Hi, shops keep asking us for a building set that does something once it's finished. I'd like a brick-built robot that balances on two wheels, for children of eight and up. They build it, steer it by phone or with our existing 2.4 GHz handset, and pose its head and arms by hand. It should look like a round, friendly figure made of bricks. Plan on 30,000 sets a year.

Built, with its arms down, it should be no more than 170 mm wide and 240 mm high, and weigh under 600 g. It should do at least 0.35 m/s on a hard floor, recover from a 10 degree lean, and play for half an hour on a charge. Stay with a 3.7 V supply and about 3 W in normal play, and charge it from the 5 V micro-USB cable that we already pack. The head should turn all round and tip at least 15 degrees each way. The arms should swing all round and lift sideways at least 80 degrees, and everything should stay where the child puts it. It will fall over a lot: it has to survive that, and the wheels must stop when it's down. EN 71 and EN 62115 apply.

Whatever the child builds with must fit our bricks: 8 mm stud pitch, 3.2 mm plates, 9.6 mm bricks, 4.8 mm pin holes and cross axles, and our other standard elements as they are. We mould toy bricks, and our tools hold 0.01 mm on the gripping faces, but I can pay for few new ones, so reuse shapes wherever you can. The assembly line has hand screwdrivers and nobody who can shim or adjust. Factory cost: 18 dollars a set at most.

## Design

**What it takes to stay up**

A robot that leans 10 degrees only comes back if its wheels drive under it faster than it falls, so they must give more than g × tan 10° = 1.73 m/s². At the 600 g limit that is 1.04 N at the floor. With 56 mm tyres it is 1.04 × 0.028 = 0.029 N m, or 0.0145 N m a wheel, before the rotors' own inertia.

The cost limit rules out ready-made gearmotors with encoders. I take bare size 130 brushed motors, 3.7 V and 2.4 ohm, and mould the gears. At 0.47 A, less 0.13 A idling, one gives 0.34 × 0.00255 = 0.00087 N m. Two stages of 3.2 and 4 to 1 would make only about 0.009 N m at the wheel, so catching that lean would run above the rated current. A third stage brings the ratio to 3.2 × 3.6 × 4 = 46. At 75 % efficiency that gives 0.030 N m running and 0.080 N m at stall. The wheel turns at 140 rpm under load: 140 × 0.176 m / 60 = 0.41 m/s. Beyond about 54 to 1 it would fall below 0.35 m/s at this load, even at 3.7 V.

The loop also has to know where the wheels are. Each motor carries a disc of 12 slots, read by a two-channel optical fork. That makes 48 × 46 = 2,208 counts a wheel turn, or 0.08 mm of floor.

**Two motors in seven studs**

I could let the child build the gear train, but the mesh and the sensor's calibration would then depend on the build. So motors, gears, cell and board go into one closed module, 55.8 mm wide, 40 deep and 128 high, with studs and pin holes outside.

Motors end to end along the axle need 2 × (25 + 3 + 9) = 74 mm with terminals and shafts. Even a nine-stud module, 71.8 mm wide, can't hold them, and it would take the robot to 168 mm. One above the other they fit, but each side then needs its own gear train and more tools. So they stand upright side by side, 21.8 mm apart, and a crown gear turns the drive through the right angle. The right side is the left side turned by half a turn, so one set of gear shapes serves both.

The teeth are module 0.5. At stall the output gear sees 0.080 / 0.010 = 8 N. On the ten-tooth pinion that drives it this is 8 / (4.45 × 0.5 × 0.25) = 14 MPa, under the 25 MPa or so that acetal teeth bear in long running. Acetal meets PA6 in every mesh, because like plastics wear each other. Crown and idler gears run on 2 mm steel pins. The output gear's hub runs in an acetal bearing block and takes a standard cross axle. With half of 600 g on a tyre whose middle is 9.1 mm outside the bearing, the axle sees 2.94 × 9.1 / 7.7 = 3.5 MPa standing.

The module is split at mid depth into two ABS shells with 2 mm walls. Pins, gears, blocks and motors drop into open seats in the front shell, so there is nothing to adjust. Side slides form the pin holes and bearing windows.

**Supply and board**

The pouch cell holds 0.6 Ah. Half an hour allows 1.2 A. Both motors at rated load take 0.94 A, which leaves 0.26 A for the electronics. At stall they draw about 2.1 A together, well within a 20 C cell.

The cell sits at the front, and the board and speaker at the back, to keep the weight near the axle's plane. One two-layer FR4 board is to carry radio, inertial sensor, motor bridges, charger, slide switch and both encoder forks, so no leads run to the encoders. The bridges limit each motor to 1.1 A, and a 45 degree lean puts them to sleep. A 0.5 A polyfuse guards a blocked motor, but trips for certain only at about 1 A, and at 3.3 V one stalled motor draws 3.3 / 3.4 = 0.97 A. So the controller must also cut off a motor whose encoder stands still. The switch works a power transistor, so it stops the drives whatever the controller does.

Motors, cell and speaker have three plugs, none of which fits another's socket. The motor clamp carries a fence that keeps the leads off the seam.

**A round figure from shapes we can afford**

Large curved panels would look right, but each is a new tool for one set. Instead one arch, three studs long, makes nearly every rounded edge. It is used 70 times, with 16 dome corners in two variants. Behind them are plain bricks and plates.

Chest and back press onto the module's studs. The side walls carry the arms, so studs alone won't do: four friction pins tie each wall to the module. The bricks are ABS, most of them with half a degree of draft. Walls 4.8 mm apart squeeze 4.85 mm studs, which relies on our 0.01 mm tools. The amber tiles are PC.

**Arms and head that stay put**

I estimate an arm at 30 g with its centre about 45 mm from the hinge, so it needs 0.03 × 9.81 × 0.045 = 0.013 N m of friction. A single ball at the shoulder would give both motions but no definite stop. The arm's tip hangs 93 mm below the hinge and some 6 mm outside the wheel's cap, so an arm that could tip inward by about 4 degrees would rub.

I split the motions. A barbed acetal pin turns in the side wall for the swing, and an acetal knuckle clips on a 3.2 mm bar for the lift. The knuckle's tail stops the arm at one degree inside vertical. The head rides on our standard 10.2 mm ball between two sprung jaws, since it has to turn and tip at once. The jaws are 14.6 mm wide: at 15.4 mm, a head turned a quarter round would nod only about 8 degrees before its opening met them.

The wheels are ABS rims with TPE tyres. Six keys drive each tyre, and the rim's flange and the studded cap shut it in.

**Putting it together**

At the factory, pins, gears, blocks and motors go into the front shell, then the taped cell, then the clamp with two screws. Speaker, light pipe and board go into the back shell. The plugs go in while the halves lie open side by side, and five screws close the case. The same screws open it for service, once the bricks are off.

The child then builds the neck deck, side walls, cowl, waist, chest and back, snaps on the head, and adds wheels and arms.

**Against the brief**

- Width 152.2 mm over the arm pads' studs, height 215.2 mm: met.
- Mass: budget 480 g; a piece-by-piece estimate comes nearer 540 g. Under 600 g either way, to be weighed.
- Speed: 0.41 m/s at rated load and 3.7 V, but about 0.33 m/s at that load once the cell is down to 3.3 V. A level hard floor takes far less. Even while it gives the 0.0145 N m worked out above, a motor draws only 0.13 + 0.34 × 0.0145 / 0.030 = 0.29 A. With 3.6 ohm from cell to winding and 3,230 rpm a volt, the wheel then turns at (3.3 − 0.29 × 3.6) × 3,230 / 46 = 158 rpm, or 0.46 m/s: met by this sum, to be tested on a nearly empty cell.
- Recovery from 10 degrees: 0.030 against 0.0145 N m, but without the rotors, whose inertia counts 46² times at the wheel. So it isn't shown; their share must be worked out before release. Rotor inertia, tyre grip and the loop are to be tested.
- Half an hour: the cell allows 1.2 A, and the motors take 0.94 A of it at rated load; to be tested, also with an aged cell. The electronics' average must be added up: 0.26 A is left, and their rail is sized for 0.4 A.
- 3.7 V: met. 3 W: the motors alone take 3.5 W at rated load, so this holds only as an average of play; to be tested.
- Micro-USB charging: provided for. Steering by phone or handset: the radio isn't in the model yet, and must serve both; the radio link is to be tested.
- Head turns all round: met. It tips at least 20 degrees each way while it faces forward, and turned a quarter round it nods about 18. The jaws' top corners lie 7.1 mm out from the ball's centre and 4 mm above it, so at 15 degrees they reach 7.1 × cos 15° + 4 × sin 15° = 7.9 mm, and the opening's walls stand at 8 mm. Of the 0.1 mm left, the squeezed ball takes about half by spreading the jaws: too little to call met. If samples touch, the opening must be widened.
- Arms swing all round and lift to 92 degrees: met, though a head tipped fully to one side can touch an arm that is swung up beside it.
- Holding a pose: I expect 0.03 to 0.04 N m at the shoulders; to be tested, also after long use, since plastic grips relax. The head, about 78 g with its centre 24 mm above the ball, needs 0.078 × 9.81 × 0.024 × sin 15° = 0.005 N m at a 15 degree tip. Narrow jaws grip the ball less: beside it they are 2.1 mm thick, where 15.4 mm jaws would have 2.5 mm, and so some 40 % less stiff. Whether they hold the head is to be tested too.
- Falls: the wheels stop at 45 degrees of lean; survival is to be tested. EN 71 and EN 62115: to be tested.
- Brick fit: 8 mm pitch, 3.2 and 9.6 mm heights, 4.8 mm holes and axles: met. Assembly without shims or adjusting: met by the open seats. Hand screwdrivers can't press the pinions onto the motor shafts, so the motors must come with them on.
- 30,000 a year: suits moulding throughout. Few new tools: the module alone needs nine, for two shells, clamp, bearing block, four gears and light pipe, and the arms and the neck's socket need more; not costed. That isn't few. Will you pay for them, or shall I build the arms' paddles from existing plates and bows, which saves two tools but looks squarer? Their weight, and their room beside the wheels' caps, would still have to be checked.
- 18 dollars: not costed. Bare motors, moulded gears, one board, the same gear shapes on both sides and reused bricks serve it.

Weak spots, open until you agree to them: the module has no seals, only a lip that keeps grease in, so dust and water can enter. There is no brake or stand, and a switched-off robot falls over. The balance point depends on how the child builds, and the loop has to absorb that.

Next:

1. Work out the rotors' share in the recovery, then drive a sample on a nearly empty cell; release waits for both.
2. Settle the neck on samples, nodding and holding; release waits for this too.
3. Cost the set against 18 dollars, cost the tools and get your answer before any is ordered.

design.py (build123d, millimetres) builds the pieces and their assembly, and ends with product, the parts list, where each made piece names the folder of its shop programs. Its other words: bodies: what moves as one, the first standing still; joins: how the copies of a body hold; joints: a tree, each at 0 in the pose drawn; holds_by: the pair that keeps a setting, or hand, or load; stops: copies that meet at the end of a range; couples: gears, screws, belts and cables; rolls: how it runs on the floor; cables: drawn only; order: each copy with the way it comes from, and how far; show: about six seconds of the product at work; along: threaded on before the wire is fixed; yearly: how many are made in a year; spec: the ratings, loads, sizes and flows of such a product; turn: leaves its place by turning; drives: what moves each axis; balances: it walks, flies, swims or balances. Part 1 of 3:

FILE: design.py
"""Lon, a brick-built robot that balances on two wheels: moulded bricks pressed onto one drive module."""

import functools
import math

from build123d import *


# ---------------------------------------------------------------- the brick system (standard studded bricks)
# Studs, pins, axles, bar and ball grip by 0.04 to 0.09, as bricks do; this needs brick-grade tools that hold 0.01 on these faces
PITCH, PLATE, BRICK = 8, 3.2, 9.6
CELL = PITCH / 2
GAP = 0.1  # outlines lie this far inside the grid
WALL, ROOF, SKIN = 1.5, 1.2, 1.1
EDGE = 0.2  # break on top edges, lead-in on studs
STUD_D, STUD_H, STUD_BORE = 4.85, 1.7, 2.8
TUBE_D, TUBE_BORE, PEG_D, PEG_BORE, WEB = 6.5, 4.6, 3.2, 1.2, 1
SOCKET = PITCH - 2 * (GAP + WALL)  # 4.8 between the walls, which squeeze the stud
SOCKET_H = PLATE - ROOF
HOLE_D, HOLE_Z, RECESS_D, RECESS_H = 4.8, 5.6, 6.2, 0.8  # standard pin hole
HOLE_L = PITCH - 2 * GAP - RECESS_H  # from its mouth to the edge that a pin snaps behind
PIN_D, COLLAR_D, COLLAR_H, SLIT = 4.85, 6, 1.4, 2.4  # standard pin
FREE_LAND, TIGHT_LAND, PIN_LAND, LEG_GRIP = 4.75, 4.83, 2, 3.6  # the solid land's diameters; from the pin's middle to where it ends, and to where the legs grip
BARB_D, BARB_W, BARB_RAMP = 5.4, 2.4, 0.35  # ramped at 38 degrees both ways
AXLE_D, AXLE_RIB, CROSS_D = 4.8, 1.84, 4.9  # standard cross axle and cross hole
CROSS_SLOT, GUIDE_SLOT, GUIDE_WEDGE = 1.8, 1.88, 2  # one slot grips its two ribs from end to end, the other guides
BAR_D, CLIP_BORE, CLIP_MOUTH, CLIP_SLIT = 3.2, 3.11, 2.9, (2.8, 1.2)  # standard bar and its clip, as the arm's hinge
LEAD_IN = 0.3
DRAFT, TUBE_DRAFT, SHUT_OFF = 0.5, 0.7, 3
LEAN = math.tan(math.radians(DRAFT))

# ---------------------------------------------------------------- shaped bricks
ARCH_H, ARCH_R = 2 * BRICK, 16
ARCH_SEAT = ARCH_H - 2 * PLATE  # underside of the inner cell
LIP = 2.2  # low edge of bows and grilles
SLOPE_H, SLOPE_LIP = 6.2, 2.1
GRILLE_SLOTS, GRILLE_PITCH, GRILLE_SLOT = 4, 3.2, (1.7, 4.4)
GRILLE_FRAME = (0.7, 0.3)  # width and height of the rim round its face
BEVEL = 0.7  # round the top of the pentagon tile
INGOT_FOOT, INGOT_BEVEL, INGOT_PANEL_W, INGOT_PANELS = 1.2, 0.8, 4.2, [(-6, 1.6), (2.8, 6)]
ROUND_HOLLOW = 11.4  # leaves the notches of the round tile long enough to grip their studs

# ---------------------------------------------------------------- heights over the floor
AXLE_Z = 28
COWL_Z, WAIST_Z, CHEST_Z = 12, 52, 76
FLANK_OUT, FLANK_Z = 44, 92.8  # outer face and underside of the torso's side walls
FLANK_PINS = (108, 124)
SHOULDER_Z = 127.2
NECK_Z = 165
HEAD_Z, EYE_Z, EYE_X = 164, 188, 16

# ---------------------------------------------------------------- neck and arms
BALL_D, BALL_SEAT, BALL_FLAT = 10.2, 2.8, 4.6  # standard ball; the axle's end and the flat for the gate lie this far past its centre
NECK_W, NECK_T, JAW_GAP, JAW_TOP = 14.6, 7.4, 9.5, 4  # narrow enough for the head to nod when it is turned a quarter round
BALL_SQUEEZE, SEAT_LIP = 0.09, 2.4
SEAT_MOUTH = math.sqrt((BALL_D - BALL_SQUEEZE) ** 2 / 4 - SEAT_LIP**2)
SEAT_BANDS = [(-5.5, -3.4, 1), (-3.4, -1.4, -1), (-1.4, 0.4, 1), (0.4, JAW_TOP, -1)]  # from, to, and the side to which the seat opens
NECK_BASE = 148.8
ARM_X, ARM_Z = 48.8, 119.2  # inner face of the arm; seam between shoulder and paddle
PADDLE_L, PADDLE_W, PADDLE_STRAIGHT, RIM_LIP = 80, 48, 16, 1.6
KEEL_L, KEEL_W, CROWN_L = 54.5, 32, 60  # flat of the hull, and of the canopy
TIP_BOW = 56  # where the bow at the paddle's tip begins
LIFT_X, LIFT_Z, LUG_R = 55.2, 132, 3.1
KNUCKLE_X, KNUCKLE_W, KNUCKLE_HUB, KNUCKLE_SOCKET = 46, 7.8, 3.7, 6
KNUCKLE_CORE = (5.2, 2.2, 4.4)
LIFT_STOP, STOP_REACH = -1, 14.4  # the hanging arm meets the knuckle's tail at this angle, so far under the hinge
CHEEK = 3

# ---------------------------------------------------------------- wheels
TYRE_D, TYRE_W, TYRE_SHOULDER, TYRE_X = 56, 14.6, 51, 29.7
TYRE_STRETCH, TYRE_KEY = 0.4, (0.9, 1.4)  # on the rim's diameter; height and width of the keys that drive the tyre
RIM_D, RIM_FLANGE, RIM_DRAFT, RIM_RIBS, HUB_D, HUB_OUT = 43.2, 45.6, 1.2, 6, 7, 1.5  # rim
DISH_D, DISH_H, DISH_FLAT, DISH_LIP = 47.8, 6.2, 17, 1.5
DISH_X = TYRE_X + TYRE_W

# ---------------------------------------------------------------- drive module; shells lie with X across, Y up and Z out from the seam
MODULE_W, MODULE_D, MODULE_Z0, MODULE_Z1 = 56 - 2 * GAP, 20, 8, 136
SHELL, SHELL_R, SHELL_LIP = 2, 2, 1.4
STEP_X, STEP_Y, FOOT_Y = 20, 68, 28  # the front lies one plate further in outside and below these
NOTCH_Y, NOTCH_D, BULGE_R, LUG_Y = 56, 12, 17, 44
SIDE_HOLES, SIDE_HOLE_Z, LOW_HOLE = range(76, 133, PITCH), 16, 60
STRIP_X, STRIP_Z = 18.7, 12.4  # inner faces of the strips that hold the pin holes
RELIEF_X, RELIEF_W = (19.8, MODULE_W / 2 - HOLE_L), 5.6  # room for a pin's barbs at the end of each hole
BLOCK_W, BLOCK_R, BLOCK_FLANGE = 24, 8, 1  # bearing block round each output
BLOCK_STOP_D, BLOCK_STOP_PLAY = 10.2, 0.2  # its collar stops on the gear rib, and clears the barbs of pins in its holes
RIB, GEAR_RIB = 1.4, (16.6, 19)
CASE_SCREWS = [(0, 13.8), (-22.6, 52), (22.6, 52), (-16, 128), (16, 128)]
SCREW_D, SCREW_HEAD, SCREW_HEAD_H, PILOT_D, SCREW_CLEAR, SCREW_WELL, BOSS_D = 2.2, 4.2, 1.8, 1.75, 2.5, 4.8, 4.4
CASE_SCREW_L, BOARD_SCREW_L, SCREW_SEAT = 9.5, 6.5, 2

# Gear train, 46 to 1, module 0.5; places along the axle are from the robot's middle
GEAR_M, PRESSURE, SHIFT, BACKLASH = 0.5, math.radians(20), 0.3, 0.1
PINION_N, CROWN_N, IDLER_N, OUTPUT_N = 10, 32, 36, 40
RATIO = CROWN_N * IDLER_N * OUTPUT_N / PINION_N**3
IDLER_Z = AXLE_Z + GEAR_M * (OUTPUT_N + PINION_N) / 2
CROWN_Z = IDLER_Z + GEAR_M * (IDLER_N + PINION_N) / 2
GEAR_IN, GEAR_OUT = 0.95, 16.35
CROWN_IN = RIB / 2 + 0.05  # the teeth thrust the crown gear against the middle rib, which sets their depth of mesh
GATE_POCKET_W, GATE_POCKET_H = 1.4, 0.5  # sinks the gate's scar under the idler's thrust face
IDLER_X0, IDLER_X1, OUTPUT_X0 = 9.15, 11.6, 11.9
CROWN_R0, CROWN_R1, CROWN_TIP, CROWN_ROOT = 7.7, 8.9, 2.15, 3.25  # tip and root from the motor's axis
THRUST_WALL = (12.15, 59.4, 61)  # width, from and to: it backs both crown gears' rims behind their mesh, so that they can't tilt away
GEAR_PIN_D, GEAR_PIN_L, STUB_PIN_L, GEAR_BORE, GEAR_LAND, SLEEVE_D, GEAR_WEB = 2, 36, 16, 2.12, 4, 3.9, 1.4
GEAR_PIN_ROOM = 0.6  # end room in the pins' seats and blind bores: ISO 2338 lets a pin be 0.5 over its length
JOURNAL_D, JOURNAL_PLAY, AXLE_X = 7.4, 0.2, 18.5
PINION_L, PINION_BORE, DISC_D, DISC_T, DISC_SLOTS, DISC_SLOT_L = 4, 1.96, 19.2, 1, 12, 2.2

# Size 130 motors, upright
MOTOR_X, MOTOR_Z = 10.9, 67.4
MOTOR_D, MOTOR_FLATS, MOTOR_L, MOTOR_CAP, MOTOR_TABS, MOTOR_TAB_X = 20.1, 15.1, 25, 5, 3, 6.6
MOTOR_SHAFT, MOTOR_SHAFT_L, MOTOR_BOSS, MOTOR_BOSS_H = 2, 9, 6.1, 1.6
CRADLES, CRADLE_PLAY, CLAMP_SQUEEZE = (70, 80), 0.01, 0.04
CLAMP_W, CLAMP_Z, CLAMP_T, CLAMP_SCREWS = 45.4, 7.7, 1.3, [(-23.3, 75), (23.3, 75)]
BAY_W, BAY_Y0, BAY_Y1, BAY_Z, BAY_WINDOW = 42.6, 82, 122.2, -9, 37  # the room for the leads, inside the clamp's fence
DISC_Z = MOTOR_Z - MOTOR_SHAFT_L + PINION_L + DISC_T / 2

# Cell, board and controls
CELL_W, CELL_L, CELL_T, CELL_BOARD, CELL_Y, TAPE_T = 25, 37, 7, 4, 96.2, 0.5
BOARD_W, BOARD_Y0, BOARD_Y1, BOARD_Z, BOARD_T, BOARD_HOLE = 36, 58.6, 132.6, 11.2, 1.6, 2.4
BOARD_NECK, BOARD_SHOULDER, WIRE_NOTCH = 23, 123.5, (3.5, 5)
BOARD_TOP = BOARD_Z + BOARD_T
BOARD_SCREWS = [(14.5, 80), (-14.5, 86), (-14.5, 118), (14.5, 118)]
SPEAKER_AT, SPEAKER_D, SPEAKER_H, SPEAKER_RIM, SPEAKER_SEAT = (-6.3, 70.4), 20, 4, 1.6, 0.6
SPEAKER_SLOTS, SPEAKER_SLOT = 5, (1.5, 10)
USB_AT, USB_SIZE = (11.5, 71.5), (7.5, 2.9, 6.5)  # micro-USB B socket, upright
SWITCH_AT, SWITCH_SIZE, SWITCH_LEVER, SWITCH_TRAVEL = (15, 64), (8.5, 3.7, 3.5), (2, 1.5, 5), 2  # slide switch; up is on
SWITCH_PITCH, SWITCH_HOLE = 2.5, 0.9
SWITCH_PINS = [(SWITCH_AT[0], SWITCH_AT[1] + k * SWITCH_PITCH) for k in (-1, 0, 1)]
LAMP_AT, LAMP_D, LAMP_FLANGE, LAMP_Z = (4.4, 61.4), 2.4, 3.8, 14.4
FORK_SIZE, FORK_GAP, FORK_FLOOR = (4, 5.5, 4), 3, 1  # slotted optical switch
PH, XH, ZH = (9.9, 4.5, 6, 8, 2), (7.4, 5.75, 7, 9.8, 2.5), (4.5, 3.5, 4.5, 5.6, 1.5)  # JST sockets: width, depth, height, height with the plug, pitch
HEADERS = {"Lead": (0, 109, PH), "Cell": (11, 109, XH), "Speaker": (-10.5, 103.6, ZH)}  # no plug fits another's socket; both motors share the first
MOTOR_WIRE, CELL_WIRE, SPEAKER_WIRE, WIRE_BEND = 1, 1.2, 0.6, 3.2  # diameters, and the radius of their bends in diameters
LOOP_X, LOOP_Y0, LOOP_Y1, LOOP_GAP = 15, 101.5, 118, 1.6  # the leads lie in the bay in one flat turn each
LOOP_Z = {"left": -1.5, "right": -5, "cell": -7.2}

UP = (Align.CENTER, Align.CENTER, Align.MIN)
DOWN = (Align.CENTER, Align.CENTER, Align.MAX)
ALONG_X, ALONG_Y, FLIP = (0, 90, 0), (90, 0, 0), (180, 0, 0)
FAR = 200


# ================================================================ features that many pieces share
def cells(nx, ny, z=0, x=0, y=0):
    """Centres of a field of nx by ny studs."""
    return [(x + (i - (nx - 1) / 2) * PITCH, y + (j - (ny - 1) / 2) * PITCH, z) for i in range(nx) for j in range(ny)]


def span(n):
    return n * PITCH - 2 * GAP


def drafted(x0, x1, y0, y1, z0, z1, grow=False, draft=DRAFT):
    """A block of these sizes at z0 whose sides lean in by the draft, or out."""
    lean = (z1 - z0) * math.tan(math.radians(-draft if grow else draft))
    return Solid.make_wedge(x1 - x0, z1 - z0, y1 - y0, lean, lean, x1 - x0 - lean, y1 - y0 - lean, Plane((x0, y1, z0), (1, 0, 0), (0, -1, 0)))


def post(d, z0, z1, grow=False, draft=DRAFT):
    """A round post of diameter d at z0 that narrows by the draft toward z1, or widens."""
    height = abs(z1 - z0)
    return Solid.make_cone(d / 2, d / 2 + height * math.tan(math.radians(draft if grow else -draft)), height, Plane((0, 0, z0), z_dir=(0, 0, z1 - z0)))


def box(x0, x1, y0, y1, z0, z1):
    return Solid.make_box(x1 - x0, y1 - y0, z1 - z0, Plane((x0, y0, z0)))


def outline(points, plane=Plane.XZ):
    with BuildSketch(plane) as sketch:
        with BuildLine():
            Polyline(*points, close=True)
        make_face()
    return sketch.sketch


def plan(x0, x1, y0, y1, z):
    return outline([(x0, y0), (x1, y0), (x1, y1), (x0, y1)], Plane.XY.offset(z))


@functools.cache
def stud(hollow):
    with BuildPart() as part:
        Cylinder(STUD_D / 2, STUD_H, align=UP)
        chamfer(part.edges().group_by(Axis.Z)[-1], EDGE)
        if hollow:
            Cylinder(STUD_BORE / 2, STUD_H, align=UP, mode=Mode.SUBTRACT)
    return part.part


def add_studs(places, hollow=False, turn=(0, 0, 0)):
    shape = stud(hollow)
    with Locations(*[Location(place, turn) for place in places]):
        add(shape)


def add_tubes(places, depth, mode=Mode.SUBTRACT):
    """Takes the clutch tubes out of an underside's hollow."""
    with Locations(*places):
        add(post(TUBE_D, 0, depth, grow=True, draft=TUBE_DRAFT) - post(TUBE_BORE, 0, depth, draft=TUBE_DRAFT), mode=mode)


def underside(nx, ny, depth, clutch=True):
    """The hollow under a brick: its walls and its tubes, or pegs if it is one stud wide, grip the studs."""
    x, y = span(nx) / 2 - WALL, span(ny) / 2 - WALL
    with BuildPart() as hollow:
        add(drafted(-x, x, -y, y, 0, depth))
        if clutch and min(nx, ny) > 1:
            add_tubes(cells(nx - 1, ny - 1), depth)
        elif clutch and max(nx, ny) > 1:
            with Locations(*[Location(place, (0, 0, 90 * (ny > nx))) for place in cells(max(nx - 1, 1), max(ny - 1, 1))]):
                add(post(PEG_D, 0, depth, grow=True), mode=Mode.SUBTRACT)
                if depth > 2 * PLATE:  # a web steadies each long peg
                    add(drafted(-WEB / 2, WEB / 2, -SOCKET, SOCKET, SOCKET_H, depth, grow=True), mode=Mode.SUBTRACT)
                else:  # a short one is cored, so that the face over it doesn't sink
                    add(post(PEG_BORE, 0, depth))
    return hollow.part


def cross(across, rib, z=0):
    with BuildSketch(Plane.XY.offset(z)) as section:
        Rectangle(across + 1, rib)
        Rectangle(rib, across + 1)
        Circle(across / 2, mode=Mode.INTERSECT)
    return section.sketch


def axle_hole(z0, z1):
    """A cross hole from its mouth at z0 to z1. Its flanks are parallel, so that it grips over its whole length; at the far end the guiding slot closes in too."""
    grip, guide, wedge = CROSS_SLOT / 2, GUIDE_SLOT / 2, z1 - math.copysign(GUIDE_WEDGE, z1 - z0)
    with BuildPart() as hole:
        add(box(-CELL, CELL, -grip, grip, *sorted((z0, z1))))
        extrude(outline([(-guide, z0), (guide, z0), (guide, wedge), (grip, z1), (-grip, z1), (-guide, wedge)]), CELL, both=True)
        add(post(CROSS_D, z1, z0, grow=True), mode=Mode.INTERSECT)
        add(Solid.make_cone(CROSS_SLOT + 0.1, CROSS_SLOT - 0.7, 0.8, Plane((0, 0, z0), z_dir=(0, 0, z1 - z0))))  # lead-in
    return hole.part


# ================================================================ bricks, plates and tiles
def block(nx, ny, height, studs=True, depth=None):
    with BuildPart() as part:
        with BuildSketch():
            Rectangle(span(nx), span(ny))
        extrude(amount=height, taper=DRAFT)
        chamfer(part.edges().group_by(Axis.Z)[-1], EDGE)
        add(underside(nx, ny, depth or height - ROOF), mode=Mode.SUBTRACT)
        if studs:
            add_studs(cells(nx, ny, height))
    return part.part


def make_brick_1x2():
    return block(2, 1, BRICK)


def make_brick_1x3():
    return block(3, 1, BRICK)


def make_brick_2x2():
    return block(2, 2, BRICK)


def make_brick_2x3():
    return block(3, 2, BRICK)


def make_brick_2x4():
    return block(4, 2, BRICK)


def make_brick_2x6():
    return block(6, 2, BRICK)


def make_plate_1x1():
    return block(1, 1, PLATE)


def make_plate_1x2():
    return block(2, 1, PLATE)


def make_plate_1x3():
    return block(3, 1, PLATE)


def make_plate_1x4():
    return block(4, 1, PLATE)


def make_plate_1x5():
    return block(5, 1, PLATE)


def make_plate_1x6():
    return block(6, 1, PLATE)


def make_plate_2x2():
    return block(2, 2, PLATE)


def make_plate_2x3():
    return block(3, 2, PLATE)


def make_plate_2x4():
    return block(4, 2, PLATE)


def make_plate_2x6():
    return block(6, 2, PLATE)


def make_tile_1x1():
    return block(1, 1, PLATE, studs=False)


def make_tile_1x2():
    return block(2, 1, PLATE, studs=False)


def make_tile_1x4():
    return block(4, 1, PLATE, studs=False)


def make_tile_1x6():
    return block(6, 1, PLATE, studs=False)


def make_tile_2x2():
    return block(2, 2, PLATE, studs=False)


def make_tile_2x3():
    return block(3, 2, PLATE, studs=False)


END_STUDS = cells(4, 1, PLATE)[::3]


def make_end_stud_plate_1x4():
    with BuildPart() as part:
        add(block(4, 1, PLATE, studs=False))
        add_studs(END_STUDS)
    return part.part


def make_ingot_tile_1x2():
    x, y = span(2) / 2, span(1) / 2
    with BuildPart() as part:
        loft([plan(-x, x, -y, y, 0), plan(-x, x, -y, y, INGOT_FOOT), plan(INGOT_BEVEL - x, x - INGOT_BEVEL, INGOT_BEVEL - y, y - INGOT_BEVEL, PLATE)], ruled=True)
        add(underside(2, 1, SOCKET_H), mode=Mode.SUBTRACT)
        for start, end in INGOT_PANELS:
            extrude(plan(start, end, -INGOT_PANEL_W / 2, INGOT_PANEL_W / 2, PLATE - EDGE), EDGE, mode=Mode.SUBTRACT)
    return part.part


def make_double_plate_2x4():
    """Studs on both faces, so that the lower half of the head is built upside down"""
    with BuildPart() as part:
        Box(span(4), span(2), PLATE, align=UP)
        add_studs(cells(4, 2, PLATE))
        add_studs(cells(4, 2), turn=(180, 0, 0))
        with Locations(*cells(4, 2)):
            for mouth in (-STUD_H, PLATE + STUD_H):
                add(post(STUD_BORE, mouth, PLATE / 2, draft=2 * DRAFT), mode=Mode.SUBTRACT)
    return part.part


def make_side_stud_brick_1x4():
    with BuildPart() as part:
        add(block(4, 1, BRICK))
        with Locations(*cells(4, 1, HOLE_Z, y=-PITCH / 2)):
            Cylinder(STUD_D / 2, 2 * GAP + 0.1, rotation=ALONG_Y, align=DOWN)
        add_studs(cells(4, 1, HOLE_Z, y=-PITCH / 2), hollow=True, turn=ALONG_Y)
    return part.part


def add_pin_holes(n):
    with Locations(*cells(n, 1, HOLE_Z)):
        Cylinder(HOLE_D / 2, PITCH, rotation=ALONG_Y, mode=Mode.SUBTRACT)
    with Locations(*cells(n, 2, HOLE_Z)):
        Cylinder(RECESS_D / 2, 2 * (RECESS_H + GAP), rotation=ALONG_Y, mode=Mode.SUBTRACT)


def make_holed_brick_1x5():
    with BuildPart() as part:
        add(block(5, 1, BRICK, studs=False, depth=SOCKET_H))
        add_studs(cells(5, 1, BRICK), hollow=True)
        add_pin_holes(5)
    return part.part


SHOULDER_SOCKETS = cells(5, 1, y=-CELL) + [spot for spot in cells(5, 1, BRICK - PLATE, y=CELL) if spot[0]]


def shoulder_step():
    """The room under the shoulder brick's ledge; its wall leans, since the mould shuts on it."""
    top = BRICK - PLATE
    side = outline([(-GAP - top * math.tan(math.radians(SHUT_OFF)), 0), (FAR, 0), (FAR, top), (-GAP, top)], Plane.YZ.offset(-FAR / 2))
    return Solid.extrude(side.face(), (FAR, 0, 0))


def shoulder_notch():
    """The gap in the middle of the ledge, where the pin's barbs come out."""
    mouth = CELL + 2 * GAP
    return Solid.extrude(outline([(-CELL, -GAP), (CELL, -GAP), (mouth, PITCH), (-mouth, PITCH)], Plane.XY.offset(BRICK - PLATE)).face(), (0, 0, PLATE))


def make_shoulder_brick_2x5():
    """The arm's bearing: a 1 x 5 brick with one pin hole, and a ledge that ties it to the pinned row behind it"""
    with BuildPart() as part:
        with BuildSketch():
            Rectangle(span(5), span(2))
        extrude(amount=BRICK, taper=DRAFT)
        chamfer(part.edges().group_by(Axis.Z)[-1], EDGE)
        add([shoulder_step(), shoulder_notch()], mode=Mode.SUBTRACT)
        with GridLocations(3 * PITCH, 0, 2, 1):
            with Locations((0, -CELL)):
                add(underside(2, 1, BRICK - ROOF), mode=Mode.SUBTRACT)
            with Locations((0, CELL, BRICK - PLATE)):
                add(underside(2, 1, SOCKET_H), mode=Mode.SUBTRACT)
        with Locations((0, -CELL)):
            add(underside(1, 1, SOCKET_H), mode=Mode.SUBTRACT)
            add_pin_holes(1)
        add_studs(cells(5, 1, BRICK, y=-CELL), hollow=True)
    return part.part


def make_axle_brick_2x2():
    with BuildPart() as part:
        add(block(2, 2, BRICK))
        add(post(HUB_D, 0, BRICK, grow=True))
        add(axle_hole(0, BRICK), mode=Mode.SUBTRACT)
    return part.part


def make_round_tile_2x2():
    with BuildPart() as part:
        Cylinder(span(2) / 2, PLATE, align=UP)
        fillet(part.edges().group_by(Axis.Z)[-1], 2 * EDGE)
        with BuildSketch():
            Circle(ROUND_HOLLOW / 2)
            Rectangle(3 * PITCH, SOCKET, rotation=45)  # the rim is notched for the four studs
            Rectangle(3 * PITCH, SOCKET, rotation=-45)
            Circle(TUBE_D / 2, mode=Mode.SUBTRACT)
            Circle(TUBE_BORE / 2)
        extrude(amount=SOCKET_H, mode=Mode.SUBTRACT)
    return part.part


def make_half_round_tile_1x1():
    with BuildPart() as part:
        for width, height, mode in ((span(1), PLATE, Mode.ADD), (SOCKET, SOCKET_H, Mode.SUBTRACT)):
            with BuildSketch():
                Circle(width / 2)
                Rectangle(width, width / 2, align=(Align.CENTER, Align.MIN))
            extrude(amount=height, mode=mode)
        chamfer(part.edges().group_by(Axis.Z)[-1], EDGE)
    return part.part


def make_pentagon_tile_2x3():
    side, tip = span(2) / 2, 2 * PITCH - GAP
    with BuildPart() as part:
        extrude(outline([(-side, -side), (side, -side), (tip, -GAP * 5), (tip, GAP * 5), (side, side), (-side, side)], Plane.XY), PLATE)
        chamfer([edge for edge in part.edges().group_by(Axis.Z)[-1] if edge.center().X > -side + GAP], BEVEL / 2)
        add(underside(2, 2, SOCKET_H), mode=Mode.SUBTRACT)
        with BuildSketch():  # the point stands over two more studs
            with Locations((tip + 1.3, 0)):
                Rectangle(2 * PITCH, 3 * PITCH)
        extrude(amount=SOCKET_H, mode=Mode.SUBTRACT)
    return part.part


# ================================================================ slopes and bows, high at -X
def under_bow(nx, height, less=0):
    drop = height - LIP
    radius = (span(nx) ** 2 + drop**2) / (2 * drop)
    return Solid.make_cylinder(radius - less, FAR, Plane((-span(nx) / 2, -FAR / 2, height - radius), (1, 0, 0), (0, 1, 0)))


def under_slope(nx, height, lip, less=0):
    rate, x = (height - lip) / span(nx), span(nx) / 2 + 1
    middle = (height + lip) / 2 - less * math.hypot(1, rate)
    return Solid.extrude(outline([(-x, -1), (x, -1), (x, middle - rate * x), (-x, middle + rate * x)], Plane.XZ.offset(-FAR / 2)).face(), (0, -FAR, 0))


def sloped(nx, ny, height, outer, inner, clutch=True):
    with BuildPart() as part:
        with BuildSketch():
            Rectangle(span(nx), span(ny))
        extrude(amount=height + 1, taper=DRAFT)
        add(outer, mode=Mode.INTERSECT)
        add(underside(nx, ny, height, clutch) & inner, mode=Mode.SUBTRACT)
    return part.part


def bow(nx, ny):
    return sloped(nx, ny, nx * PLATE, under_bow(nx, nx * PLATE), under_bow(nx, nx * PLATE, WEB))


def slope(ny):
    return sloped(1, ny, SLOPE_H, under_slope(1, SLOPE_H, SLOPE_LIP), under_slope(1, SLOPE_H, SLOPE_LIP, WEB))


def make_bow_1x2():
    return bow(2, 1)


def make_bow_2x2():
    return bow(2, 2)


def make_bow_1x3():
    return bow(3, 1)


def make_bow_2x3():
    return bow(3, 2)


def make_slope_1x1():
    return slope(1)


def make_slope_1x2():
    return slope(2)


GRILLE = (2, 2 * PLATE, LIP + 0.3)


def make_grille_slope_1x2():
    wide, high = GRILLE_FRAME
    x, y = span(2) / 2 - wide, span(1) / 2 - wide
    with BuildPart() as part:
        add(sloped(2, 1, 2 * PLATE, under_slope(*GRILLE, -high), under_slope(*GRILLE, WEB), clutch=False))
        add(box(-x, x, -y, y, 0, BRICK) - under_slope(*GRILLE), mode=Mode.SUBTRACT)
        with BuildSketch():
            with GridLocations(GRILLE_PITCH, 0, GRILLE_SLOTS, 1):
                Rectangle(*GRILLE_SLOT)
        extrude(amount=BRICK, mode=Mode.SUBTRACT)
    return part.part


# ================================================================ arches and dome corners; the origin is under the inner cell
ARCH_END = CELL + ARCH_R - GAP
ARCH_LEG = ARCH_END - span(1)


def arch_profile(less=0, start=-CELL):
    """Side view of an arch: flat over the inner cell, then a quarter round down to the leg."""
    radius, rise = ARCH_R - GAP - less, ARCH_H - ARCH_R + GAP
    with BuildSketch(Plane.XZ) as side:
        with BuildLine():
            Polyline((CELL, ARCH_H - less), (start, ARCH_H - less), (start, 0), (CELL + radius, 0), (CELL + radius, rise))
            RadiusArc((CELL + radius, rise), (CELL, ARCH_H - less), -radius)
        make_face()
    return side.sketch


def arch_opening(start=-CELL):
    with BuildSketch(Plane.XZ) as side:
        with BuildLine():
            Polyline((CELL, ARCH_SEAT), (start, ARCH_SEAT), (start, -1), (ARCH_LEG + 0.1, -1), (ARCH_LEG - 0.4, 4))
            TangentArc((CELL, ARCH_SEAT), (ARCH_LEG - 0.4, 4), tangent=(1, -0.1))
        make_face()
    return side.sketch


def inner_cell(notched):
    """The plastic round the inner cell's socket, and round the notch that takes a tile."""
    with BuildPart() as cell:
        add(drafted(-PITCH, CELL - GAP, -PITCH, CELL - GAP, ARCH_SEAT, ARCH_H, grow=True))
        if notched:
            add(drafted(-PITCH, CELL + WALL, -PITCH, CELL + WALL, ARCH_SEAT + SOCKET_H, ARCH_H, grow=True))
    return cell.part


def add_cell_features(notched):
    top = ARCH_H - PLATE * notched
    if notched:
        add(box(-PITCH, CELL + GAP, -PITCH, CELL + GAP, top, ARCH_H + 1), mode=Mode.SUBTRACT)
    add(drafted(-SOCKET / 2, SOCKET / 2, -SOCKET / 2, SOCKET / 2, ARCH_SEAT, top - ROOF), mode=Mode.SUBTRACT)
    add_studs([(0, 0, top)], hollow=not notched)


def make_arch_1x3x2():
    side = span(1) / 2
    with BuildPart() as hollow:
        add(drafted(CELL - GAP, ARCH_LEG, -SOCKET / 2, SOCKET / 2, 0, ARCH_H))
        add(drafted(ARCH_LEG + WALL, ARCH_END, -SOCKET / 2, SOCKET / 2, 0, ARCH_H))
        extrude(arch_profile(WALL), PITCH, both=True, mode=Mode.INTERSECT)
        add(inner_cell(True), mode=Mode.SUBTRACT)
    with BuildPart() as part:
        add(drafted(-side, FAR, -side, side, 0, ARCH_H + 1))
        extrude(arch_profile(), PITCH, both=True, mode=Mode.INTERSECT)
        extrude(arch_opening(), PITCH, both=True, mode=Mode.SUBTRACT)
        add(hollow.part, mode=Mode.SUBTRACT)
        add_cell_features(True)
    return part.part


def dome_sweep(profile, angle=90):
    """An arch's profile turned about the inner cell's far corner."""
    return Solid.revolve(profile.face().moved(Pos(0, -CELL, 0)), angle, Axis((-CELL, -CELL, 0), (0, 0, 1)))


def dome_corner(notched):
    side = span(1) / 2
    with BuildPart() as hollow:
        add(drafted(-SOCKET / 2, FAR, -SOCKET / 2, FAR, 0, ARCH_H))
        add(dome_sweep(arch_profile(SKIN)), mode=Mode.INTERSECT)
        add(inner_cell(notched), mode=Mode.SUBTRACT)
    with BuildPart() as part:
        add(drafted(-side, FAR, -side, FAR, 0, ARCH_H + 1))
        add(dome_sweep(arch_profile()), mode=Mode.INTERSECT)
        add(hollow.part, mode=Mode.SUBTRACT)
        add(dome_sweep(arch_opening()), mode=Mode.SUBTRACT)
        add_cell_features(notched)
        for x, y in ((PITCH, 2 * PITCH), (2 * PITCH, PITCH)):  # the rim is notched for the studs that it crosses
            with Locations(Location((x, y, 0), (0, 0, math.degrees(math.atan2(y + CELL, x + CELL))))):
                Box(SOCKET, SOCKET + 0.2, SOCKET_H, align=UP, mode=Mode.SUBTRACT)
    return part.part


def make_dome_corner():
    return dome_corner(False)


def make_notched_dome_corner():
    return dome_corner(True)


# ================================================================ pins and axles
def sprung_end(land):
    """Half a pin: a solid land of this diameter, two springy legs that grip the hole, and on each a barb."""
    r, edge = PIN_D / 2, GAP + HOLE_L
    with BuildPart() as barbs:
        revolve(outline([(0, edge), (r, edge), (BARB_D / 2, edge + BARB_RAMP), (BARB_D / 2, edge + BARB_RAMP + GAP / 2), (r - GAP, PITCH), (0, PITCH)]), Axis.Z)
        Box(BARB_W, FAR, FAR, mode=Mode.INTERSECT)  # narrow enough to pass the hole when the legs close
    with BuildPart() as end:
        revolve(outline([(0, GAP), (land / 2, GAP), (land / 2, LEG_GRIP - LEAD_IN), (r, LEG_GRIP), (r, PITCH - LEAD_IN), (r - LEAD_IN, PITCH), (0, PITCH)]), Axis.Z)
        add(barbs.part)
        add(box(-PITCH, PITCH, -SLIT / 2, SLIT / 2, PIN_LAND, PITCH), mode=Mode.SUBTRACT)
    return end.part


def make_friction_pin():
    end = sprung_end(FREE_LAND)
    with BuildPart() as part:
        Cylinder(COLLAR_D / 2, COLLAR_H)
        add(end)
        add(end, rotation=FLIP)
    return part.part


def make_axle_pin():
    """Its barbed end turns with friction in the torso's side; its cross end holds the shoulder knuckle."""
    end = sprung_end(TIGHT_LAND)
    with BuildPart() as part:
        with Locations((0, 0, -GAP)):
            Cylinder(COLLAR_D / 2, RECESS_H - 0.03, align=DOWN)
        add(end, rotation=FLIP)
        extrude(cross(AXLE_D, AXLE_RIB, -GAP), KNUCKLE_X + KNUCKLE_SOCKET - FLANK_OUT + GAP)
    return part.part


def cross_axle(studs):
    with BuildPart() as part:
        extrude(cross(AXLE_D, AXLE_RIB), studs * PITCH)
        r, end = AXLE_D / 2 + GAP, studs * PITCH
        revolve(outline([(0, 0), (r - 0.6, 0), (r, 0.6), (r, end - 0.6), (r - 0.6, end), (0, end)]), Axis.Z, mode=Mode.INTERSECT)  # lead-ins
    return part.part


def make_cross_axle_3():
    return cross_axle(3)


def make_cross_axle_4():
    return cross_axle(4)


# ================================================================ neck
def make_neck_ball():
    with BuildPart() as part:
        Sphere(BALL_D / 2)
        mouth = BALL_D / 2 - 1.1
        add(box(-FAR, FAR, -FAR, FAR, -BALL_FLAT, mouth), mode=Mode.INTERSECT)
        add(axle_hole(mouth, -BALL_SEAT), mode=Mode.SUBTRACT)
    return part.part


def make_neck_socket():
    """A 3 x 3 plate with two jaws; the ball snaps in between their tips, and lips on alternate sides squeeze it."""
    centre, gap, r = NECK_Z - NECK_BASE, JAW_GAP / 2, (BALL_D - BALL_SQUEEZE) / 2
    with BuildPart() as seat:
        with BuildSketch():
            with BuildLine():
                Polyline((r, 0), (r + GAP, PITCH), (0, PITCH), (0, -PITCH), (SEAT_MOUTH + GAP, -PITCH), (SEAT_MOUTH, -SEAT_LIP))
                RadiusArc((SEAT_MOUTH, -SEAT_LIP), (r, 0), -r)
            make_face()
        revolve(axis=Axis.Y)
    with BuildPart() as jaws:
        add(post(NECK_W + 0.2, PLATE, centre + JAW_TOP, draft=2 * DRAFT))
        add(drafted(-FAR, FAR, -NECK_T / 2 - 0.1, NECK_T / 2 + 0.1, PLATE, centre + JAW_TOP), mode=Mode.INTERSECT)
        for low, high, side in SEAT_BANDS:
            with Locations(Location((0, 0, centre), (0, 0, 90 - 90 * side))):
                add(seat.part & box(-PITCH, PITCH, -PITCH, PITCH, low, high), mode=Mode.SUBTRACT)
        add(drafted(-gap, gap, -PITCH, PITCH, centre, centre + BALL_D, grow=True), mode=Mode.SUBTRACT)
    with BuildPart() as part:
        with BuildSketch():
            Rectangle(span(3), span(3))
        extrude(amount=PLATE, taper=DRAFT)
        add(underside(3, 3, SOCKET_H, clutch=False), mode=Mode.SUBTRACT)
        with GridLocations(PITCH, 2 * PITCH, 2, 2):
            add(post(PEG_D, 0, SOCKET_H, grow=True))
        with GridLocations(0, 2 * PITCH - SOCKET - ROOF, 1, 2):
            Box(span(3) - WALL, ROOF, SOCKET_H, align=UP)
        add(jaws.part)
        add(drafted(-gap - 0.6, gap + 0.6, WALL - NECK_T / 2, NECK_T / 2 - WALL, SOCKET_H, centre - BALL_D / 2 - WALL), mode=Mode.SUBTRACT)  # cored from below
    return part.part


# ================================================================ arms; X runs down the arm from the seam, Z outward
def paddle(width, length, z, start=GAP):
    """Outline of the paddle: straight sides, then half an ellipse to the tip."""
    with BuildSketch(Plane.XY.offset(z)) as plan:
        with BuildLine():
            Polyline((PADDLE_STRAIGHT, width / 2), (start, width / 2), (start, -width / 2), (PADDLE_STRAIGHT, -width / 2))
            EllipticalCenterArc((PADDLE_STRAIGHT, 0), length - PADDLE_STRAIGHT, width / 2, start_angle=-90, arc_size=180)
        make_face()
    return plan.sketch


RIM = (PADDLE_W - 2 * GAP, PADDLE_L - GAP)
INNER_RIM = (RIM[0] - 2 * WALL, RIM[1] - WALL)
HULL_TUBES = cells(5, 3, x=3 * PITCH) + cells(2, 1, x=6.5 * PITCH)
HULL_STUDS = cells(6, 2, PLATE, x=3 * PITCH)
CANOPY_STUDS = cells(3, 4, BRICK, x=1.5 * PITCH) + cells(4, 2, BRICK, x=5 * PITCH) + cells(2, 2, PLATE, x=TIP_BOW + PITCH)


def fork_gap():
    """The hinge fork passes here through the hull's end."""
    return drafted(-PITCH, 2 * WALL, -PITCH - GAP, PITCH + GAP, PLATE, BRICK, grow=True, draft=SHUT_OFF)


def make_arm_hull():
    """Inner half of the paddle: a boat-shaped tray whose clutch tubes face the torso."""
    rail, chine = KEEL_W / 2 - GAP - WALL, BRICK - RIM_LIP
    with BuildPart() as part:
        loft([paddle(KEEL_W - 2 * GAP, KEEL_L, 0, GAP + 0.1), paddle(*RIM, chine), paddle(*RIM, BRICK)], ruled=True)
        loft([paddle(KEEL_W + 2.2, KEEL_L + 5, PLATE, GAP + WALL + 0.1), paddle(*INNER_RIM, BRICK - 0.4, GAP + WALL), paddle(*INNER_RIM, BRICK, GAP + WALL)], ruled=True, mode=Mode.SUBTRACT)
        add(box(GAP + WALL, FAR, -rail, rail, 0, SOCKET_H), mode=Mode.SUBTRACT)
        add_tubes(HULL_TUBES, SOCKET_H, Mode.ADD)
        add(fork_gap(), mode=Mode.SUBTRACT)
        add_studs(HULL_STUDS)
    return part.part


def make_arm_canopy():
    """Outer half of the paddle, stepped at its tip for a bow."""
    wide = PITCH + GAP
    with BuildPart() as hollow:
        loft([paddle(*INNER_RIM, 0, GAP + WALL), paddle(*INNER_RIM, 0.4, GAP + WALL), paddle(KEEL_W - 1.6, CROWN_L - 1.5, BRICK - ROOF, GAP + WALL + 0.1)], ruled=True)
        add(drafted(TIP_BOW - WALL, FAR, -wide - WALL, wide + WALL, SOCKET_H, BRICK, grow=True), mode=Mode.SUBTRACT)
        for side in (1, -1):  # ribs and tubes grip the studs of the core
            middle = side * (span(2) / 2 - WALL + ROOF / 2)
            add(drafted(0, 6 * PITCH, middle - ROOF / 2, middle + ROOF / 2, 0, BRICK, grow=True), mode=Mode.SUBTRACT)
        add_tubes(cells(5, 1, x=3 * PITCH), BRICK)
    with BuildPart() as part:
        loft([paddle(*RIM, 0), paddle(*RIM, RIM_LIP), paddle(KEEL_W - 2 * GAP, CROWN_L, BRICK, GAP + 0.1)], ruled=True)
        add(drafted(TIP_BOW - GAP, FAR, -wide, wide, PLATE, BRICK + 1, grow=True), mode=Mode.SUBTRACT)
        add(hollow.part, mode=Mode.SUBTRACT)
        add_studs(CANOPY_STUDS)
    return part.part


def make_shoulder_cap():
    """A 2 x 6 slope that falls at 45 degrees to the top and to both sides."""
    x, y = span(2) / 2, span(6) / 2
    with BuildPart() as hollow:
        loft([plan(-x, x, -y, y, -0.2), plan(0.9, x, PITCH + 0.9 - y, y - PITCH - 0.9, BRICK - ROOF)], ruled=True)
        add(underside(2, 6, BRICK - ROOF), mode=Mode.INTERSECT)
    with BuildPart() as part:
        loft([plan(-x, x, -y, y, 0), plan(-x, x, -y, y, RIM_LIP), plan(GAP, x - 0.1, PITCH - y, y - PITCH, BRICK)], ruled=True)
        add(hollow.part, mode=Mode.SUBTRACT)
        add_studs(cells(1, 4, BRICK, x=CELL))
    return part.part


def make_inverted_corner():
    """A 1 x 1 brick with a tray that rises at 45 degrees toward +X and +Y."""
    a, b, chine = span(1) / 2, span(1) / 2 + PITCH, BRICK - RIM_LIP
    with BuildPart() as tray:
        loft([plan(WALL - a + 0.1, a - 0.4, WALL - a + 0.1, a - 0.4, RIM_LIP), plan(WALL - a, b - WALL, WALL - a, b - WALL, BRICK - 0.9), plan(WALL - a, b - WALL, WALL - a, b - WALL, BRICK)], ruled=True)
        add(drafted(-b, a + 0.1, -b, a + 0.1, 0, BRICK), mode=Mode.SUBTRACT)
    with BuildPart() as part:
        loft([plan(0.1 - a, a, 0.1 - a, a, 0), plan(-a, b, -a, b, chine), plan(-a, b, -a, b, BRICK)], ruled=True)
        add(tray.part, mode=Mode.SUBTRACT)
        add(underside(1, 1, BRICK - ROOF), mode=Mode.SUBTRACT)
        add_studs([(0, 0, BRICK)])
    return part.part


def pad_crown(less=0):
    """Under the pad's top: it rises in a bow from the shoulder, and is bevelled to both sides."""
    end, top, run = span(4) / 2 + 1, 2 * PLATE, 2.5 * PITCH
    radius = (run**2 + PLATE**2) / (2 * PLATE)
    with BuildPart() as crown:
        with BuildSketch(Plane.XZ):
            with Locations((run - 2 * PITCH, top - radius)):
                Circle(radius - less)
                Rectangle(FAR, radius - less, align=(Align.MIN, Align.MIN))
        extrude(amount=end, both=True)
        fall = PLATE / PITCH
        eave = top - less * math.hypot(1, fall)
        extrude(outline([(-end, -1), (end, -1), (end, eave - fall * (end - PITCH)), (0, eave + fall * PITCH), (-end, eave - fall * (end - PITCH))], Plane.YZ), end, both=True, mode=Mode.INTERSECT)
    return crown.part


def make_arm_pad():
    with BuildPart() as hollow:
        add(underside(4, 4, 2 * PLATE))
        add(pad_crown(ROOF), mode=Mode.INTERSECT)
        for side in (1, -1):
            with Locations((-2 * PITCH, side * 2 * PITCH)):
                reach = PITCH + GAP + WALL
                add(drafted(-reach, reach, -reach, reach, 0, BRICK, grow=True), mode=Mode.SUBTRACT)
    with BuildPart() as part:
        with BuildSketch():
            Rectangle(span(4), span(4))
        extrude(amount=BRICK, taper=DRAFT)
        add(pad_crown(), mode=Mode.INTERSECT)
        for side in (1, -1):  # its upper corners leave two studs free
            with Locations((-2 * PITCH, side * 2 * PITCH)):
                reach = PITCH + GAP
                add(drafted(-reach, reach, -reach, reach, 0, BRICK, grow=True), mode=Mode.SUBTRACT)
        add(hollow.part, mode=Mode.SUBTRACT)
        add_studs(cells(1, 2, 2 * PLATE, x=1.5 * PITCH))
    return part.part


FORK_EYE = (ARM_Z - LIFT_Z - PITCH, LIFT_X - ARM_X - PLATE)


def make_hinge_fork():
    """A 2 x 2 brick, two plates high, with two cheeks and between them the bar of the arm's lift hinge."""
    x, z = FORK_EYE
    with BuildPart() as part:
        add(block(2, 2, 2 * PLATE))
        for y in (KNUCKLE_W / 2 + GAP + CHEEK, -KNUCKLE_W / 2 - GAP):
            with BuildSketch(Plane.XZ.offset(-y)):
                with Locations((x, z)):
                    Circle(LUG_R)
                    Rectangle(-x - span(2) / 2 + 1, 2 * LUG_R, align=(Align.MIN, Align.CENTER))
            extrude(amount=CHEEK)
        with Locations((x, 0, z)):
            Cylinder(BAR_D / 2, KNUCKLE_W + CHEEK, rotation=ALONG_Y)
    return part.part


KNUCKLE_AXLE = (KNUCKLE_X - LIFT_X, SHOULDER_Z - LIFT_Z)


def make_shoulder_knuckle():
    """Sits on the swing pin and clips on the fork's bar; its tail keeps the arm off the wheel. The origin is on the hinge, X points outward and Y up."""
    x, y = KNUCKLE_AXLE
    hub_end, foot = x + KNUCKLE_SOCKET + ROOF, y - KNUCKLE_HUB
    tail = ARM_X - LIFT_X + STOP_REACH * math.tan(math.radians(LIFT_STOP))
    lip, (slit, slit_w) = math.sqrt(CLIP_BORE**2 - CLIP_MOUTH**2) / 2 + 0.25, CLIP_SLIT
    with BuildPart() as part:
        with BuildSketch():
            Polygon((0, LUG_R), (x, LUG_R), (x, -STOP_REACH), (tail, -STOP_REACH), (tail, foot), (hub_end, foot), (hub_end, 0), (0, 0), align=None)
            with Locations((x, 0)):
                Rectangle(3, 2.2, mode=Mode.SUBTRACT)  # a notch for the thumbnail
        extrude(amount=KNUCKLE_W / 2, both=True, taper=TUBE_DRAFT)
        add([post(2 * LUG_R, 0, way * KNUCKLE_W / 2, draft=TUBE_DRAFT) for way in (1, -1)])
        with BuildSketch():  # the clip has no draft, so that it grips over its whole width
            Circle(CLIP_BORE / 2)
            SlotOverall(2 * slit, slit_w)  # lets the jaws spring
            Polygon((0, -CLIP_MOUTH / 2), (lip, -CLIP_MOUTH / 2), (lip + 3, -CLIP_MOUTH / 2 - 1.4), (lip + 3, CLIP_MOUTH / 2 + 1.4), (lip, CLIP_MOUTH / 2), (0, CLIP_MOUTH / 2), align=None)
        extrude(amount=KNUCKLE_W, both=True, mode=Mode.SUBTRACT)
        with Locations(Location((x, y, 0), ALONG_X)):
            add(axle_hole(0, KNUCKLE_SOCKET), mode=Mode.SUBTRACT)
        depth, high, wide = KNUCKLE_CORE
        with Locations(Location((x, 0, 0), ALONG_X)):
            add(drafted(-wide / 2, wide / 2, -high / 2, high / 2, 0, depth), mode=Mode.SUBTRACT)  # cored from the notch
    return part.part


# ================================================================ wheels; Z points outward along the axle
def add_tyre_keys(mode):
    height, width = TYRE_KEY
    with PolarLocations(RIM_D / 2, RIM_RIBS, 180 / RIM_RIBS):
        add(drafted(-WEB, height, -width / 2, width / 2, ROOF, TYRE_W / 2), mode=mode)


def make_tyre():
    inner, seat, shoulder = (RIM_D - TYRE_STRETCH) / 2, RIM_FLANGE / 2 + GAP, TYRE_SHOULDER / 2
    with BuildPart() as part:
        with BuildSketch(Plane.XZ) as section:
            with BuildLine():
                Polyline((shoulder, 0), (seat, 0), (seat, ROOF), (inner, ROOF), (inner - (TYRE_W - ROOF) * math.tan(math.radians(RIM_DRAFT)), TYRE_W), (shoulder, TYRE_W))
                ThreePointArc((shoulder, TYRE_W), (TYRE_D / 2, TYRE_W / 2), (shoulder, 0))
            make_face()
            fillet([v for v in section.vertices() if abs(v.X - shoulder) < GAP], 2)
        revolve(axis=Axis.Z)
        add_tyre_keys(Mode.SUBTRACT)
    return part.part


def make_rim():
    with BuildPart() as part:
        Cylinder(RIM_FLANGE / 2, ROOF, align=UP)
        add(post(RIM_D, ROOF, TYRE_W, draft=RIM_DRAFT))
        add(post(RIM_D - 2 * WALL - 0.2, TYRE_W, WALL, draft=RIM_DRAFT), mode=Mode.SUBTRACT)
        add_tyre_keys(Mode.ADD)
        add(post(HUB_D, TYRE_W, 0, grow=True))
        Cylinder(HUB_D / 2, HUB_OUT, align=DOWN)
        with PolarLocations(0, RIM_RIBS):
            add(drafted(HUB_D / 2 - 0.5, RIM_D / 2 - 1.2, -0.6, 0.6, ROOF, TYRE_W / 2))
        add(axle_hole(-HUB_OUT, TYRE_W / 2), mode=Mode.SUBTRACT)
        add(post(CROSS_D, TYRE_W / 2, TYRE_W, grow=True), mode=Mode.SUBTRACT)  # the axle passes on to the dish
    return part.part


def dish_section(less):
    r, flat = DISH_D / 2 - less, DISH_FLAT / 2
    with BuildSketch(Plane.XZ) as section:
        with BuildLine():
            Polyline((flat, DISH_H - less), (0, DISH_H - less), (0, 0), (r, 0), (r, DISH_LIP - less / 2))
            TangentArc((flat, DISH_H - less), (r, DISH_LIP - less / 2), tangent=(1, -0.08))
        make_face()
    return section.sketch


def make_dish_6x6():
    with BuildPart() as part:
        revolve(dish_section(0), Axis.Z)
        revolve(dish_section(WALL), Axis.Z, mode=Mode.SUBTRACT)
        add(post(HUB_D, 0, DISH_H - 1, grow=True))
        add_studs(cells(2, 2, DISH_H))
        add(axle_hole(0, DISH_H), mode=Mode.SUBTRACT)
    return part.part


# ================================================================ gears
def involute(angle):
    return math.tan(angle) - angle


def half_tooth(teeth, shift, radius):
    """Half the angle that a tooth takes at this radius."""
    base = GEAR_M * teeth / 2 * math.cos(PRESSURE)
    thick = GEAR_M * (math.pi / 2 + 2 * shift * math.tan(PRESSURE)) - BACKLASH / 2
    return thick / (GEAR_M * teeth) + involute(PRESSURE) - involute(math.acos(min(base / radius, 1)))


def gear(teeth, z):
    """Involute teeth. A pinion is shifted outward and has a gap on the X axis; a wheel is shifted inward and has a tooth there."""
    pinion = teeth == PINION_N
    shift, pitch = SHIFT if pinion else -SHIFT, GEAR_M * teeth / 2
    root, tip = pitch + GEAR_M * (shift - 1.25), pitch + GEAR_M * (shift + (0.9 if pinion else 1))
    foot = max(root, pitch * math.cos(PRESSURE))

    def at(tooth, side, radius):
        angle = (tooth + pinion / 2) * 2 * math.pi / teeth + side * half_tooth(teeth, shift, radius)
        return radius * math.cos(angle), radius * math.sin(angle), z

    edges = []
    for k in range(teeth):
        for side in (-1, 1):
            edges.append(Edge.make_three_point_arc(*[at(k, side, r) for r in (foot, (2 * foot + tip) / 3, tip)]))
            if foot > root:
                edges.append(Edge.make_line(at(k, side, root), at(k, side, foot)))
        edges += [Edge.make_line(at(k, -1, tip), at(k, 1, tip)), Edge.make_line(at(k, 1, root), at(k + 1, -1, root))]
    return Face(Wire(edges))


def add_teeth(teeth, z0, z1):
    extrude(gear(teeth, z0), z1 - z0, dir=(0, 0, 1))


def add_web_recess(teeth, z0, z1, hub):
    """Cores a wheel out between its hub and its rim."""
    with BuildSketch(Plane.XY.offset(z0)) as ring:
        Circle(GEAR_M * (teeth / 2 - SHIFT - 1.25) - GEAR_WEB)
        Circle(hub / 2, mode=Mode.SUBTRACT)
    extrude(ring.sketch, z1 - z0, mode=Mode.SUBTRACT)


def add_gear_bore(start, inner):
    """A straight land that runs on the steel pin, and opens with the draft toward both ends."""
    with Locations((0, 0, start)):
        Cylinder(GEAR_BORE / 2, GEAR_LAND, align=UP, mode=Mode.SUBTRACT)
    add(post(GEAR_BORE, start, inner, grow=True), mode=Mode.SUBTRACT)
    add(post(GEAR_BORE, start + GEAR_LAND, GEAR_OUT, grow=True, draft=TUBE_DRAFT), mode=Mode.SUBTRACT)

def crown_tooth(radius):
    """Section of a crown tooth at this radius: the rack that the motor's pinion rolls on there."""
    rolling = radius * PINION_N / CROWN_N
    slant = math.tan(math.acos(GEAR_M * PINION_N / 2 * math.cos(PRESSURE) / rolling))
    half = math.pi * radius / CROWN_N - rolling * half_tooth(PINION_N, SHIFT, rolling) - BACKLASH / 3
    tip, root = (half + (depth - rolling) * slant for depth in (CROWN_TIP, CROWN_ROOT))
    z0, z1 = MOTOR_X - CROWN_ROOT, MOTOR_X - CROWN_TIP
    return outline([(-root, z0), (root, z0), (tip, z1), (-tip, z1)], Plane.YZ.offset(radius))


def make_crown_gear():
    face = MOTOR_X - CROWN_ROOT
    with BuildPart() as tooth:
        loft([crown_tooth(CROWN_R0), crown_tooth(CROWN_R1)], ruled=True)
    with BuildPart() as part:
        with Locations((0, 0, face)):
            Cylinder(CROWN_R1 + GAP, GEAR_WEB, align=DOWN)
        with PolarLocations(0, CROWN_N):
            add(tooth.part)
        add(post(GEAR_M * (PINION_N + 3.2), face, IDLER_X0 - 2 * GAP, draft=4 * DRAFT))  # shrouds the pinion
        add_teeth(PINION_N, face, OUTPUT_X0)
        add(post(SLEEVE_D, CROWN_IN, face, grow=True))
        add(post(SLEEVE_D, GEAR_OUT, OUTPUT_X0, grow=True, draft=TUBE_DRAFT))
        add_gear_bore(face, CROWN_IN)
    return part.part


def make_idler_gear():
    with BuildPart() as part:
        add_teeth(IDLER_N, IDLER_X0, IDLER_X1)
        add_web_recess(IDLER_N, IDLER_X0, IDLER_X1 - GEAR_WEB, SLEEVE_D)
        add_teeth(PINION_N, IDLER_X1, GEAR_OUT)
        add(post(SLEEVE_D, GEAR_IN, IDLER_X1, grow=True))
        add_gear_bore(IDLER_X0, GEAR_IN)
        add(drafted(0, SLEEVE_D, -GATE_POCKET_W / 2, GATE_POCKET_W / 2, GEAR_IN, GEAR_IN + GATE_POCKET_H), mode=Mode.SUBTRACT)
    return part.part


def make_output_gear():
    end, recess = MODULE_W / 2 - GAP, (GEAR_OUT - OUTPUT_X0 - GEAR_WEB) / 2
    bore_end = (STUB_PIN_L + GEAR_PIN_ROOM) / 2
    with BuildPart() as part:
        add_teeth(OUTPUT_N, OUTPUT_X0, GEAR_OUT)
        add_web_recess(OUTPUT_N, OUTPUT_X0, OUTPUT_X0 + recess, SLEEVE_D)
        add_web_recess(OUTPUT_N, GEAR_OUT - recess, GEAR_OUT, SLEEVE_D)
        add(post(SLEEVE_D, GEAR_IN, OUTPUT_X0 + recess, grow=True))
        add(post(JOURNAL_D + 2 * recess * LEAN, GEAR_OUT - recess, end))
        add(axle_hole(end, AXLE_X), mode=Mode.SUBTRACT)
        Cylinder(GEAR_BORE / 2, bore_end, align=UP, mode=Mode.SUBTRACT)
        add(post(GEAR_BORE, AXLE_X, bore_end + GEAR_WEB), mode=Mode.SUBTRACT)  # cores out the hub
    return part.part


def make_encoder_pinion():
    """The motor's pinion and its slotted encoder disc in one."""
    with BuildPart() as part:
        add_teeth(PINION_N, 0, PINION_L)
        with BuildSketch(Plane.XY.offset(PINION_L)):
            Circle(DISC_D / 2)
            with PolarLocations(DISC_D / 2, DISC_SLOTS):
                Rectangle(2 * DISC_SLOT_L, math.pi * (DISC_D - DISC_SLOT_L) / DISC_SLOTS / 2, mode=Mode.SUBTRACT)
        extrude(amount=DISC_T)
        with Locations((0, 0, PINION_L + DISC_T)):
            Cylinder(SLEEVE_D / 2 + GAP, WALL, align=UP)
        Cylinder(PINION_BORE / 2, FAR, mode=Mode.SUBTRACT)
        chamfer(part.edges().group_by(Axis.Z)[-1].sort_by(SortBy.LENGTH)[0], LEAD_IN)
    return part.part


# ================================================================ drive module
SIDE_IN, FACE_IN = MODULE_W / 2 - SHELL, MODULE_D - SHELL
FRONT_STUDS = [(x, y, MODULE_D - PLATE * (y < FOOT_Y or abs(x) > STEP_X and y < STEP_Y)) for x, y, _ in cells(7, 15, y=72)]
BACK_STUDS = [place for place in cells(7, 7, MODULE_D, y=104) if place[:2] not in CASE_SCREWS]
TOP_STUDS = [(x, MODULE_Z1, z) for x, z, _ in cells(3, 2, y=1.5 * PITCH)]
BACK_HOLES = [LOW_HOLE, *SIDE_HOLES]


def block_outline(more, plane=Plane.XY):
    with BuildSketch(plane) as face:
        RectangleRounded(BLOCK_W + 2 * more, BLOCK_W + 2 * more, BLOCK_R + more)
    return face.sketch


def make_bearing_block():
    """Lies in the module's side, held between wall and gear rib: the output's plain bearing, with four pin holes round it."""
    face, end, stop = MODULE_W / 2, MODULE_W / 2 - HOLE_L, GEAR_RIB[1] + BLOCK_STOP_PLAY
    with BuildPart() as part:
        extrude(block_outline(0, Plane.XY.offset(SIDE_IN - 0.2)), SHELL + 0.2)
        extrude(block_outline(BLOCK_FLANGE, Plane.XY.offset(SIDE_IN - 0.2)), -WEB)
        add(post(JOURNAL_D + 2 * WALL + 1, end, SIDE_IN, grow=True))
        add(post(BLOCK_STOP_D, stop, end, grow=True))
        with PolarLocations(PITCH, 4):
            add(post(HOLE_D + 2 * WEB + 0.2, end, SIDE_IN, grow=True))
        with Locations((0, 0, face)), PolarLocations(PITCH, 4):
            CounterBoreHole(HOLE_D / 2, RECESS_D / 2, RECESS_H, HOLE_L)
        add(post(JOURNAL_D + JOURNAL_PLAY + 2 * (end - stop) * LEAN, stop, face), mode=Mode.SUBTRACT)
    return part.part


def motor_can(more, z0, z1):
    with BuildSketch(Plane.XY.offset(z0)) as section:
        Circle(MOTOR_D / 2 + more)
        Rectangle(FAR, MOTOR_FLATS + 2 * more, mode=Mode.INTERSECT)
    return Solid.extrude(section.sketch.face(), (0, 0, z1 - z0))


def add_motor_seats(more):
    """Cuts the ribs to the motors' cans and front bosses."""
    can = motor_can(more, 0, MOTOR_L + GAP)
    with Locations(*[Location((side * MOTOR_X, MOTOR_Z, 0), (-90, 0, 0)) for side in (1, -1)]):
        add(can, mode=Mode.SUBTRACT)
        Cylinder(MOTOR_BOSS / 2 + more, 2 * SHELL, mode=Mode.SUBTRACT)
